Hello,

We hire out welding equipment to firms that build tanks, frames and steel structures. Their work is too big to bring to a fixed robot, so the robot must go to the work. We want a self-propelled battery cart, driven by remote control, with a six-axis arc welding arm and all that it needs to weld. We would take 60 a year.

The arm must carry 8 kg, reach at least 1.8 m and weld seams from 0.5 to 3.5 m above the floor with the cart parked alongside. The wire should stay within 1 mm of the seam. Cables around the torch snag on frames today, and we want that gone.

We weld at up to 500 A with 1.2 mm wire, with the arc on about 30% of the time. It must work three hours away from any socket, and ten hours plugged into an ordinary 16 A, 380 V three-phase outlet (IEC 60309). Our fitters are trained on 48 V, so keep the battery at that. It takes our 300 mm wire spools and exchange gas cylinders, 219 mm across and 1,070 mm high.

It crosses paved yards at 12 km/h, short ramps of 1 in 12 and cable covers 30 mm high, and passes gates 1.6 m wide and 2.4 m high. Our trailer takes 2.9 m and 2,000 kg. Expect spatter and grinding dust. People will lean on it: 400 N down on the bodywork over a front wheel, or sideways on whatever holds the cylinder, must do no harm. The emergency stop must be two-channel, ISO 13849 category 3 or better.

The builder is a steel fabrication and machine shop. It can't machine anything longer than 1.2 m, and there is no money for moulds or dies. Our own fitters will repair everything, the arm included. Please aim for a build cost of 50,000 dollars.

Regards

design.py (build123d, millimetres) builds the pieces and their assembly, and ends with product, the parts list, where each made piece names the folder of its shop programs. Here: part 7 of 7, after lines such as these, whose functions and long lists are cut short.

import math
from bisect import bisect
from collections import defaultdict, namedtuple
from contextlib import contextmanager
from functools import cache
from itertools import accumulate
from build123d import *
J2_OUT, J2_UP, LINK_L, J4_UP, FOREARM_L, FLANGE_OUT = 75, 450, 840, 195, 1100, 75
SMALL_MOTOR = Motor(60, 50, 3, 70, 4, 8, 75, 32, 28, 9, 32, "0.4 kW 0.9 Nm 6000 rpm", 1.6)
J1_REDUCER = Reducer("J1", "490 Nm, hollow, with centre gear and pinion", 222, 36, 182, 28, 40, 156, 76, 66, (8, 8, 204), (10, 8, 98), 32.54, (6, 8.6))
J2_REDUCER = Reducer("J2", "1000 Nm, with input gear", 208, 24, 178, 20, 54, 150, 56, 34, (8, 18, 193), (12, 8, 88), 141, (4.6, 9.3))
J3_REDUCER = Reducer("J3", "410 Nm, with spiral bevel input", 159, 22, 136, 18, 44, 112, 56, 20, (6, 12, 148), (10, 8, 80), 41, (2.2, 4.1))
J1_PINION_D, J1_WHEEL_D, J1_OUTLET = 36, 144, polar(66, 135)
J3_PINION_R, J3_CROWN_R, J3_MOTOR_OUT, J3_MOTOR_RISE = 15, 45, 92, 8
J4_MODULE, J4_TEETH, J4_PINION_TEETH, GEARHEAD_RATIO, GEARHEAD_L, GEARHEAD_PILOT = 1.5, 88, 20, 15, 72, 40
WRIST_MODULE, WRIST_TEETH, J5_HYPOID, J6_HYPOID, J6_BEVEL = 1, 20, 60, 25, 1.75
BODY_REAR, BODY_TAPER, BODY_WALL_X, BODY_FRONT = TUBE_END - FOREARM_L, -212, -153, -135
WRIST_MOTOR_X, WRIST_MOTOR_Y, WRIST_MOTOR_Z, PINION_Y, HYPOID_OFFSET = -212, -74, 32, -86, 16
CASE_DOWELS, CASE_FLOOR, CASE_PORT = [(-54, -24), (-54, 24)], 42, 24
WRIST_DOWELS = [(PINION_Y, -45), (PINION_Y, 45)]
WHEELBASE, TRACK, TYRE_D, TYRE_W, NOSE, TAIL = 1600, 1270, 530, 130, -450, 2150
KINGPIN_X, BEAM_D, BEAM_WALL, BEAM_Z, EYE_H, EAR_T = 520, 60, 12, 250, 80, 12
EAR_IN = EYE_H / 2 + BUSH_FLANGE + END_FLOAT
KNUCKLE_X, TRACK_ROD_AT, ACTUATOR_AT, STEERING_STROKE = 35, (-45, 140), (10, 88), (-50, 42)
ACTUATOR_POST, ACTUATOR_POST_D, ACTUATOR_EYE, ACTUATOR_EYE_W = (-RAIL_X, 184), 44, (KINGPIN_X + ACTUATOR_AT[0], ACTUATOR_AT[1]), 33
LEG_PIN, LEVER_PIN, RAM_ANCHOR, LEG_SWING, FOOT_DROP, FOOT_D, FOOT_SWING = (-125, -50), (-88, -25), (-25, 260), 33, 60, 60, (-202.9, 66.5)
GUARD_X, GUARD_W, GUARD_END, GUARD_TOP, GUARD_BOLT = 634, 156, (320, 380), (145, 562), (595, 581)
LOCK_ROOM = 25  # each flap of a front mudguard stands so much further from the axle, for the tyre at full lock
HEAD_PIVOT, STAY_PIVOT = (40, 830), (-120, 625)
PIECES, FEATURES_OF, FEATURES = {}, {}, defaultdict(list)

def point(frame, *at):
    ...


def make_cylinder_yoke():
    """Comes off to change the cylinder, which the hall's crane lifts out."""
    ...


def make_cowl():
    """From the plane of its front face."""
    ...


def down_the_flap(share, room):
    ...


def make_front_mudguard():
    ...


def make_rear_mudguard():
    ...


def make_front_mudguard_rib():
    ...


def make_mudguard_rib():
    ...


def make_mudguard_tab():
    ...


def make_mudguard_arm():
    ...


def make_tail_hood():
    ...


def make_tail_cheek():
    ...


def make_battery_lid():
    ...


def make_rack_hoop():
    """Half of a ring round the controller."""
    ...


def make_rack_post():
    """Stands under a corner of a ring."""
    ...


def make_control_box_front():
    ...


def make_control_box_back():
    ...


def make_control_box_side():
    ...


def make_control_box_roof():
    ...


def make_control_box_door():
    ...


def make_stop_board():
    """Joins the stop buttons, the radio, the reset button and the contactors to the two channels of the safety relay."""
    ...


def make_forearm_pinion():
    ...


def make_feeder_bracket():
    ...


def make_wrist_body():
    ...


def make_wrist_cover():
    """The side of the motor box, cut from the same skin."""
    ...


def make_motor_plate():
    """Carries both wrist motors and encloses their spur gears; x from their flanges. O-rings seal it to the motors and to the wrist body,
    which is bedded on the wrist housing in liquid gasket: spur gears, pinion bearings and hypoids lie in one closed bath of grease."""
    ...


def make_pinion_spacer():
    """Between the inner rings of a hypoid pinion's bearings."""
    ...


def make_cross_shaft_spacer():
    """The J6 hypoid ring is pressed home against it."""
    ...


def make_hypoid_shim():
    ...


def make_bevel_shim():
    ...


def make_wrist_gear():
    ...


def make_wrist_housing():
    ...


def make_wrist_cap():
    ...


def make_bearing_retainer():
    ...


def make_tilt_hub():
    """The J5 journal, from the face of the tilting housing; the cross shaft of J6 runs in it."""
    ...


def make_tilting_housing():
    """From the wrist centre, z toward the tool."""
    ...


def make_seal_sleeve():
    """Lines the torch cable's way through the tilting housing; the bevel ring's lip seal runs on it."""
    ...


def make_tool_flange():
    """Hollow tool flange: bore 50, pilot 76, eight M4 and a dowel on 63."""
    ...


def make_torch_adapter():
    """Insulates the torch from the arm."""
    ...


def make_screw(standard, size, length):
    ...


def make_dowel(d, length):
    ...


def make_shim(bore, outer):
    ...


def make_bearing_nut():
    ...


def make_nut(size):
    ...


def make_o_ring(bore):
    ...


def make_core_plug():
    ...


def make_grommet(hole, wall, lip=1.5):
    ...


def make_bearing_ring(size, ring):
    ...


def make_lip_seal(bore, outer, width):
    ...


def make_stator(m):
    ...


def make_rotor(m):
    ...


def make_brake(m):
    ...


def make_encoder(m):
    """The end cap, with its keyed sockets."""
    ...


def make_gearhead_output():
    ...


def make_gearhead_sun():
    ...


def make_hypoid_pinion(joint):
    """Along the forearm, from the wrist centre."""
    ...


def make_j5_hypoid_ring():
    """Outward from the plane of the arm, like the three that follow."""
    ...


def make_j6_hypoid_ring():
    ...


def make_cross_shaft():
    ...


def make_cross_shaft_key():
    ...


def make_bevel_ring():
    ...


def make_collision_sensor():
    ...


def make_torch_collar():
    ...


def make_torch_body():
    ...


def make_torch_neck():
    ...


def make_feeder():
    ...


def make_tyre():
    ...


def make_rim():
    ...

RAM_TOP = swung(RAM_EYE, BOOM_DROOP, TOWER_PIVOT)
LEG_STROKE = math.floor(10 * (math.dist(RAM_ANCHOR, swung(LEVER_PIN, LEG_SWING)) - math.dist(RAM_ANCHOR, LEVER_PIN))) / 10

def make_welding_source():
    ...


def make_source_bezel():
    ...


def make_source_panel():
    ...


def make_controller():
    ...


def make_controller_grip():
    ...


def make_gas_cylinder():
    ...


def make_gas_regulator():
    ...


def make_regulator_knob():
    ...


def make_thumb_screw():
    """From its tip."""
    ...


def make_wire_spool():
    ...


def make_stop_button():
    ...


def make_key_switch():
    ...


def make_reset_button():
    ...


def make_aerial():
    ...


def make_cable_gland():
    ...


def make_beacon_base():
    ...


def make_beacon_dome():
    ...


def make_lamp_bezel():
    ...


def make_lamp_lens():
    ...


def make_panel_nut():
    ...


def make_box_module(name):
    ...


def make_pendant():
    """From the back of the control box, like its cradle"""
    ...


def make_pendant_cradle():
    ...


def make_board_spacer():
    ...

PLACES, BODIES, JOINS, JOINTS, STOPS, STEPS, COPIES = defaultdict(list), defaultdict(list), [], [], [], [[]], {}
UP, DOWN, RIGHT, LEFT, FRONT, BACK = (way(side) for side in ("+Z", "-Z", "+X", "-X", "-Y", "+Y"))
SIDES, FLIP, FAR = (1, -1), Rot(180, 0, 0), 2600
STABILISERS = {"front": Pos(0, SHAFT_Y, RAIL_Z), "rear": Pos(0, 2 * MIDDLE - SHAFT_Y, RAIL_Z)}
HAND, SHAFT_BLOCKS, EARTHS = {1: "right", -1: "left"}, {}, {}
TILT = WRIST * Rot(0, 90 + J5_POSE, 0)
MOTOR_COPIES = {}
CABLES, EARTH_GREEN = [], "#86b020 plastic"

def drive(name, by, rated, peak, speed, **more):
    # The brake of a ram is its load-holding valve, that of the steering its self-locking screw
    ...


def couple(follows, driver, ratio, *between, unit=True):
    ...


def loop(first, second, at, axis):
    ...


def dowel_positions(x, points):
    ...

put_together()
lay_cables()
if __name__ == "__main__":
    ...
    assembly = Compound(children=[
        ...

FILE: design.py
        *[place * make_gearhead_output() for place in PLACES["Gearhead output"]],  # Gearhead output
        *[place * make_forearm_pinion() for place in PLACES["Forearm pinion"]],  # Forearm pinion
        *[place * make_screw("ISO4762", 4, 16) for place in PLACES["Cap screw M4x16"]],  # Cap screw M4x16
        *[place * make_stator(SMALL_MOTOR) for place in PLACES["Motor 60 stator"]],  # Motor 60 stator
        *[place * make_rotor(SMALL_MOTOR) for place in PLACES["Motor 60 rotor"]],  # Motor 60 rotor
        *[place * make_brake(SMALL_MOTOR) for place in PLACES["Motor 60 brake"]],  # Motor 60 brake
        *[place * make_encoder(SMALL_MOTOR) for place in PLACES["Motor 60 encoder"]],  # Motor 60 encoder
        *[place * make_gearhead_sun() for place in PLACES["Gearhead sun"]],  # Gearhead sun
        *[place * make_screw("ISO4026", 4, 6) for place in PLACES["Set screw M4x6"]],  # Set screw M4x6
        *[place * make_screw("ISO4762", 5, 20) for place in PLACES["Cap screw M5x20"]],  # Cap screw M5x20
        *[place * make_feeder_bracket() for place in PLACES["Feeder bracket"]],  # Feeder bracket
        *[place * make_feeder() for place in PLACES["Wire feeder"]],  # Wire feeder
        *[place * make_screw("ISO4762", 8, 16) for place in PLACES["Cap screw M8x16"]],  # Cap screw M8x16
        *[place * make_wrist_body() for place in PLACES["Wrist body"]],  # Wrist body
        *[place * make_dowel(5, 16) for place in PLACES["Dowel 5x16"]],  # Dowel 5x16
        *[place * make_dowel(5, 24) for place in PLACES["Dowel 5x24"]],  # Dowel 5x24
        *[place * make_wrist_housing() for place in PLACES["Wrist housing"]],  # Wrist housing
        *[place * make_shim(81, 86) for place in PLACES["Shim 81x86"]],  # Shim 81x86
        *[place * make_bearing_ring("RA7008", "outer") for place in PLACES["Bearing RA7008 outer ring"]],  # Bearing RA7008 outer ring
        *[place * make_bearing_ring("RA7008", "inner") for place in PLACES["Bearing RA7008 inner ring"]],  # Bearing RA7008 inner ring
        *[place * make_bearing_retainer() for place in PLACES["Bearing retainer"]],  # Bearing retainer
        *[place * make_screw("ISO4762", 3, 8) for place in PLACES["Cap screw M3x8"]],  # Cap screw M3x8
        *[place * make_lip_seal(76, 84, 4) for place in PLACES["Lip seal 76"]],  # Lip seal 76
        *[place * make_tilt_hub() for place in PLACES["Tilt hub"]],  # Tilt hub
        *[place * make_shim(70, 76) for place in PLACES["Shim 70x76"]],  # Shim 70x76
        *[place * make_bearing_ring("6002", "outer") for place in PLACES["Bearing 6002 outer ring"]],  # Bearing 6002 outer ring
        *[place * make_bearing_ring("6002", "inner") for place in PLACES["Bearing 6002 inner ring"]],  # Bearing 6002 inner ring
        *[place * make_shim(15, 21) for place in PLACES["Shim 15x21"]],  # Shim 15x21
        *[place * make_cross_shaft() for place in PLACES["J6 cross shaft"]],  # J6 cross shaft
        *[place * make_tilting_housing() for place in PLACES["Tilting housing"]],  # Tilting housing
        *[place * make_hypoid_shim() for place in PLACES["Hypoid shim"]],  # Hypoid shim
        *[place * make_j5_hypoid_ring() for place in PLACES["J5 hypoid ring"]],  # J5 hypoid ring
        *[place * make_screw("ISO4762", 4, 25) for place in PLACES["Cap screw M4x25"]],  # Cap screw M4x25
        *[place * make_shim(22, 28) for place in PLACES["Shim 22x28"]],  # Shim 22x28
        *[place * make_hypoid_pinion("J5") for place in PLACES["J5 hypoid pinion"]],  # J5 hypoid pinion
        *[place * make_bearing_ring("7001A", "outer") for place in PLACES["Bearing 7001A outer ring"]],  # Bearing 7001A outer ring
        *[place * make_bearing_ring("7001A", "inner") for place in PLACES["Bearing 7001A inner ring"]],  # Bearing 7001A inner ring
        *[place * make_pinion_spacer() for place in PLACES["Pinion spacer"]],  # Pinion spacer
        *[place * make_bearing_nut() for place in PLACES["Bearing nut"]],  # Bearing nut
        *[place * make_hypoid_pinion("J6") for place in PLACES["J6 hypoid pinion"]],  # J6 hypoid pinion
        *[place * make_cross_shaft_spacer() for place in PLACES["Cross shaft spacer"]],  # Cross shaft spacer
        *[place * make_cross_shaft_key() for place in PLACES["Parallel key"]],  # Parallel key
        *[place * make_j6_hypoid_ring() for place in PLACES["J6 hypoid ring"]],  # J6 hypoid ring
        *[place * make_o_ring(92) for place in PLACES["O-ring 92"]],  # O-ring 92
        *[place * make_wrist_cap() for place in PLACES["Wrist cap"]],  # Wrist cap
        *[place * make_core_plug() for place in PLACES["Core plug"]],  # Core plug
        *[place * make_bearing_ring("6902", "outer") for place in PLACES["Bearing 6902 outer ring"]],  # Bearing 6902 outer ring
        *[place * make_bearing_ring("6902", "inner") for place in PLACES["Bearing 6902 inner ring"]],  # Bearing 6902 inner ring
        *[place * make_screw("ISO4762", 6, 30) for place in PLACES["Cap screw M6x30"]],  # Cap screw M6x30
        *[place * make_wrist_gear() for place in PLACES["Wrist gear"]],  # Wrist gear
        *[place * make_screw("ISO4026", 4, 5) for place in PLACES["Set screw M4x5"]],  # Set screw M4x5
        *[place * make_motor_plate() for place in PLACES["Motor plate"]],  # Motor plate
        *[place * make_o_ring(24) for place in PLACES["O-ring 24"]],  # O-ring 24
        *[place * make_o_ring(50) for place in PLACES["O-ring 50"]],  # O-ring 50
        *[place * make_screw("ISO4762", 6, 50) for place in PLACES["Cap screw M6x50"]],  # Cap screw M6x50
        *[place * make_wrist_cover() for place in PLACES["Wrist cover"]],  # Wrist cover
        *[place * make_screw("ISO4762", 4, 20) for place in PLACES["Cap screw M4x20"]],  # Cap screw M4x20
        *[place * make_seal_sleeve() for place in PLACES["Seal sleeve"]],  # Seal sleeve
        *[place * make_tool_flange() for place in PLACES["Tool flange"]],  # Tool flange
        *[place * make_bevel_shim() for place in PLACES["Bevel shim"]],  # Bevel shim
        *[place * make_bevel_ring() for place in PLACES["J6 bevel ring"]],  # J6 bevel ring
        *[place * make_lip_seal(55, 63, 5) for place in PLACES["Lip seal 55"]],  # Lip seal 55
        *[place * make_dowel(4, 12) for place in PLACES["Dowel 4x12"]],  # Dowel 4x12
        *[place * make_torch_adapter() for place in PLACES["Torch adapter"]],  # Torch adapter
        *[place * make_collision_sensor() for place in PLACES["Collision sensor"]],  # Collision sensor
        *[place * make_torch_collar() for place in PLACES["Torch collar"]],  # Torch collar
        *[place * make_torch_body() for place in PLACES["Torch body"]],  # Torch body
        *[place * make_torch_neck() for place in PLACES["Torch neck"]],  # Torch neck
        *[place * make_screw("ISO4762", 5, 16) for place in PLACES["Cap screw M5x16"]],  # Cap screw M5x16
        *[place * make_battery_lid() for place in PLACES["Battery lid"]],  # Battery lid
        *[place * make_rack_post() for place in PLACES["Rack post"]],  # Rack post
        *[place * make_rack_hoop() for place in PLACES["Rack hoop"]],  # Rack hoop
        *[place * make_screw("ISO7380", 6, 12) for place in PLACES["Button screw M6x12"]],  # Button screw M6x12
        *[place * make_controller() for place in PLACES["Controller"]],  # Controller
        *[place * make_controller_grip() for place in PLACES["Controller grip"]],  # Controller grip
        *[place * make_screw("ISO4762", 6, 12) for place in PLACES["Cap screw M6x12"]],  # Cap screw M6x12
        *[place * make_control_box_back() for place in PLACES["Control box back"]],  # Control box back
        *[place * make_control_box_side() for place in PLACES["Control box side"]],  # Control box side
        *[place * make_control_box_roof() for place in PLACES["Control box roof"]],  # Control box roof
        *[place * make_control_box_front() for place in PLACES["Control box front"]],  # Control box front
        *[place * make_beacon_base() for place in PLACES["Beacon base"]],  # Beacon base
        *[place * make_beacon_dome() for place in PLACES["Beacon dome"]],  # Beacon dome
        *[place * make_panel_nut() for place in PLACES["Panel nut"]],  # Panel nut
        *[place * make_stop_button() for place in PLACES["Stop button"]],  # Stop button
        *[place * make_aerial() for place in PLACES["Aerial"]],  # Aerial
        *[place * make_reset_button() for place in PLACES["Reset button"]],  # Reset button
        *[place * make_key_switch() for place in PLACES["Key switch"]],  # Key switch
        *[place * make_cable_gland() for place in PLACES["Cable gland"]],  # Cable gland
        *[place * make_board_spacer() for place in PLACES["Board spacer"]],  # Board spacer
        *[place * make_stop_board() for place in PLACES["Stop board"]],  # Stop board
        *[place * make_box_module("Radio receiver") for place in PLACES["Radio receiver"]],  # Radio receiver
        *[place * make_box_module("Converter") for place in PLACES["Converter"]],  # Converter
        *[place * make_box_module("Safety relay") for place in PLACES["Safety relay"]],  # Safety relay
        *[place * make_control_box_door() for place in PLACES["Control box door"]],  # Control box door
        *[place * make_screw("ISO4762", 6, 10) for place in PLACES["Cap screw M6x10"]],  # Cap screw M6x10
        *[place * make_pendant_cradle() for place in PLACES["Pendant cradle"]],  # Pendant cradle
        *[place * make_pendant() for place in PLACES["Teach pendant"]],  # Teach pendant
        *[place * make_welding_source() for place in PLACES["Welding source"]],  # Welding source
        *[place * make_source_bezel() for place in PLACES["Source bezel"]],  # Source bezel
        *[place * make_source_panel() for place in PLACES["Source panel"]],  # Source panel
        *[place * make_gas_cylinder() for place in PLACES["Gas cylinder"]],  # Gas cylinder
        *[place * make_gas_regulator() for place in PLACES["Gas regulator"]],  # Gas regulator
        *[place * make_regulator_knob() for place in PLACES["Regulator knob"]],  # Regulator knob
        *[place * make_cylinder_yoke() for place in PLACES["Cylinder yoke"]],  # Cylinder yoke
        *[place * make_screw("ISO4017", 10, 30) for place in PLACES["Hex bolt M10x30"]],  # Hex bolt M10x30
        *[place * make_thumb_screw() for place in PLACES["Thumb screw"]],  # Thumb screw
        *[place * make_wire_spool() for place in PLACES["Wire spool"]],  # Wire spool
        *[place * make_screw("ISO4017", 12, 25) for place in PLACES["Hex bolt M12x25"]],  # Hex bolt M12x25
        *[place * make_mudguard_arm() for place in PLACES["Mudguard arm"]],  # Mudguard arm
        *[place * make_screw("ISO4017", 8, 30) for place in PLACES["Hex bolt M8x30"]],  # Hex bolt M8x30
        *[place * make_grommet(22, 15) for place in PLACES["Grommet 22"]],  # Grommet 22
        *[place * make_lamp_bezel() for place in PLACES["Lamp bezel"]],  # Lamp bezel
        *[place * make_lamp_lens() for place in PLACES["Lamp lens"]],  # Lamp lens
        *[place * make_rim() for place in PLACES["Rim"]],  # Rim
        *[place * make_tyre() for place in PLACES["Tyre"]],  # Tyre
        *[place * make_screw("ISO4017", 12, 20) for place in PLACES["Hex bolt M12x20"]],  # Hex bolt M12x20
        *[place * make_front_mudguard() for place in PLACES["Front mudguard"]],  # Front mudguard
        *[place * make_front_mudguard_rib() for place in PLACES["Front mudguard rib"]],  # Front mudguard rib
        *[place * make_mudguard_rib() for place in PLACES["Mudguard rib"]],  # Mudguard rib
        *[place * make_mudguard_tab() for place in PLACES["Mudguard tab"]],  # Mudguard tab
        *[place * make_rear_mudguard() for place in PLACES["Rear mudguard"]],  # Rear mudguard
        *[place * make_nut(8) for place in PLACES["Nut M8"]],  # Nut M8
        *[place * make_cowl() for place in PLACES["Cowl"]],  # Cowl
        *[place * make_screw("ISO4017", 8, 16) for place in PLACES["Hex bolt M8x16"]],  # Hex bolt M8x16
        *[place * make_screw("ISO7380", 6, 8) for place in PLACES["Button screw M6x8"]],  # Button screw M6x8
        *[place * make_tail_hood() for place in PLACES["Tail hood"]],  # Tail hood
        *[place * make_tail_cheek() for place in PLACES["Tail cheek"]],  # Tail cheek
    ])

    product = {
        "name": "Mobile welding robot",
        "yearly": 60,
        "pieces": PIECES,
        "bodies": BODIES,
        "joins": JOINS,
        "joints": JOINTS,
        "stops": STOPS,
        "loops": [
            loop("steering rod", "right knuckle", (*ACTUATOR_EYE, BEAM_Z + EAR_IN + EAR_T + 20), UP),
            loop("track rod", "left knuckle", (-KINGPIN_X - TRACK_ROD_AT[0], TRACK_ROD_AT[1], BEAM_Z + EAR_IN - 10), UP),
            *(loop(f"{end} stabiliser rod", f"{end} legs", point(place, 0, *LEVER_PIN), RIGHT) for end, place in STABILISERS.items()),
            loop("lift rod", "boom", (0, *RAM_TOP), RIGHT),
            loop("stay", "pedestal", (0, *STAY_PIVOT), RIGHT),
        ],
        "couples": [
            couple("J1 centre gear", "J1", -J1_REDUCER.ratio, "J1 centre gear-1", "J1 reducer carrier-1"),
            couple("J1 rotor", "J1 centre gear", -J1_WHEEL_D / J1_PINION_D, "J1 pinion-1", "J1 centre gear-1"),
            couple("J2 rotor", "J2", -J2_REDUCER.ratio, "J2 input gear-1", "J2 reducer carrier-1"),
            couple("J3 crown shaft", "J3", -J3_REDUCER.ratio, "J3 crown shaft-1", "J3 reducer carrier-1"),
            couple("J3 rotor", "J3 crown shaft", J3_CROWN_R / J3_PINION_R, "J3 bevel pinion-1", "J3 crown shaft-1"),
            couple("J4 pinion", "J4", -J4_TEETH / J4_PINION_TEETH, "Forearm pinion-1", "Ring gear-1", unit=False),
            couple("J4 rotor", "J4 pinion", GEARHEAD_RATIO, "Gearhead sun-1", "Gearhead output-1"),
            couple("J5 shaft", "J5", J5_HYPOID, "J5 hypoid pinion-1", "J5 hypoid ring-1"),
            couple("J5 rotor", "J5 shaft", -1, "Wrist gear-3", "Wrist gear-1", unit=False),
            couple("J6 cross shaft", "J6", J6_BEVEL, "J6 cross shaft-1", "J6 bevel ring-1"),  # the cross shaft turns with J5 as well
            couple("J6 shaft", "J6 cross shaft", -J6_HYPOID, "J6 hypoid pinion-1", "J6 hypoid ring-1"),
            couple("J6 rotor", "J6 shaft", -1, "Wrist gear-4", "Wrist gear-2", unit=False),
        ],
        "drives": [
            drive("J1", MOTOR_COPIES["J1"], 490, 1225, 210),
            drive("J2", MOTOR_COPIES["J2"], 900, 2500, 210),
            drive("J3", MOTOR_COPIES["J3"], 380, 1000, 220),
            drive("J4", MOTOR_COPIES["J4"], 50, 130, 430),
            drive("J5", MOTOR_COPIES["J5"], 32, 80, 450),
            drive("J6", MOTOR_COPIES["J6"], 24, 60, 720, **{"with": "J5"}),
            drive("lift", ["Lift ram barrel-1", "Lift ram rod-1"], 37000, 49000, 35),
            drive("steering", ["Steering actuator barrel-1", "Steering actuator rod-1"], 6000, 8000, 25),
            *(drive(f"{end} stabiliser", [f"Leg ram barrel-{k}", f"Leg ram rod-{k}"], 15000, 20000, 20) for k, end in enumerate(STABILISERS, 1)),
            # One motor drives both wheels through a differential; each is listed with half of its torque
            *(drive(f"rear {HAND[s]} wheel", ["Transaxle-1", f"Half shaft-{k}"], 140, 420, 900) for k, s in enumerate(SIDES, 1)),
        ],
        "tools": [{"on": "Tool flange-1", "at": tuple(point(TILT, 0, 0, FLANGE_OUT)), "payload_kg": 8}],
        "rolls": {"along": tuple(FRONT), "driven_by": "rear right wheel",
                  "wheels": [[f"{end} {HAND[s]} wheel", f"Tyre-{k}"] for k, (s, end) in enumerate(((s, end) for s in SIDES for end in ("front", "rear")), 1)]},
        # 48 V: six batteries in parallel, 840 Ah, each fused 160 A at its pole; isolator; main contactor with precharge, held by the key switch; to the inverter (655 A, fused 800,
        #   2 x 120 mm2) and, through two drive contactors in series, to the travel controller (120 A, fused 200, 50 mm2) and the pump (60 A, fused 80, 35 mm2).
        #   The charger feeds in ahead of the main contactor (6.6 kW, 120 A, fused 160, 35 mm2): it fills the 40.3 kWh in 7 h, and left plugged in it keeps 8.5 kW of welding going for 12 h on four fifths of that.
        #   The travel controller drives the transaxle (three phases, and a cable for encoder and brake), the steering actuator with its sensor, the two lamps, the valves,
        #   and the pump's own contactor, which closes only while a valve is open. It takes its orders from the radio receiver, and reads the lift's stroke, the legs' end and
        #   pressure switches and the charger's plugged-in contact. It tells the robot controller the lift's height. The arm runs only once both pressure switches have made short of
        #   the stroke's end; the cart travels only unplugged, with the feet up, the lift down and the arm stowed.
        # 24 V, 10 A: converter, tapped ahead of the main contactor through the 10 A fuse; to the stop board, the safety relay, the receiver and, by its lead, the travel controller's logic.
        #   The beacon is on with the key. Each of the safety relay's two channels runs through the stop button, the receiver and the pendant's stop button. Two of its contacts each hold
        #   one drive contactor and one of the source's; the other two hold the controller's stop inputs, whose stop unit brakes the axes and opens its own two servo contactors.
        #   So a stop cuts servo, travel, pump and welding power, while inverter, processor, pendant and cooler stay on. The relay then stays out until the reset button is pressed
        #   and let go, with the mirror contacts of all four contactors showing them open.
        # 380 V three-phase, 48 A: inverter, 32 kW; to the welding source through its two contactors (25.6 kW, 41 A), and straight to the robot controller (3 kVA, 5 A) and the water cooler
        #   (0.3 kW, 1 A): 28.9 kW. The cooler's flow switch has its own lead to the controller's 24 V water input: without flow no arc starts, and a burning one is put out.
        # 200 V: the controller's six amplifiers, through the power socket of the base, one cable to each motor with its earth core and brake pair. J1 and J2: 40 A peak, 2.5 mm2,
        #   two contacts of 23 A a phase. J3: 20 A, 1.5 mm2, one of 23 A. J4 to J6: 10 A, 0.75 mm2, one of 13 A, like each lead of the 24 V brakes. That takes 15 of the 22 and 21 of the 24;
        #   the contact of 46 A is the earth. 5 V for each encoder, backed by the 6 V battery: through the harness socket likewise.
        # Arc, 45 V and 500 A at most: welding source, feeder, torch cable, torch, work, return cable. 24 V for feeder and collision sensor: control cable.
        # Earth: inverter, cooler, charger, welding source and controller each have a lead to a stud on bare metal of the frame; another bonds the pedestal past the lift's pins.
        #   From the power socket a lead of 4 mm2 goes on past the bearings of J1, J2 and J3 to studs on turret, lower link and elbow; the earth cores of J5 and J6 bond the forearm.
        "cables": CABLES,
        "order": STEPS[0],
        "show": [
            {"move": {"rear right wheel": 90, "steering": 12}, "seconds": 0.8},
            {"move": {"steering": 0, **{f"{end} stabiliser": LEG_STROKE for end in STABILISERS},
                      **{f"{end} {hand} foot": -LEG_SWING for end in STABILISERS for hand in HAND.values()}}, "seconds": 0.6},
            {"move": {"lift": 260, "J1": -125, "J2": 45, "J3": -25, "J4": 35, "J5": -35, "J6": 60}, "seconds": 1.6},
            {"move": {"J1": -118, "J2": 80, "J3": -55, "J4": 30, "J5": -50, "J6": 150}, "seconds": 0.8},
            {"move": {"J1": -62, "J4": -30, "J6": 210}, "seconds": 1.6, "steady": True},
            {"move": {"J1": 0, "J2": 30, "J3": -20, "J4": 0, "J5": 0, "J6": 0}, "seconds": 0.8},
        ],
        "tolerances": {"Wrist body": dowel_positions(BODY_FRONT - 4, WRIST_DOWELS + CASE_DOWELS), "Wrist housing": dowel_positions(BODY_FRONT + 4, WRIST_DOWELS),
                       "Motor plate": dowel_positions(BODY_WALL_X - WRIST_MOTOR_X - 4, CASE_DOWELS)},
        "spec": {"size": [None, TAIL - NOSE, None], "grams": 1825000, "volts": 48,
                 "loads": [{"on": "Front mudguard-1", "newtons": 400, "way": tuple(DOWN), "at": (GUARD_X, *down_the_flap(0.8, LOCK_ROOM))},
                           {"on": "Cylinder cradle-1", "newtons": 400, "way": tuple(RIGHT)}]},
    }
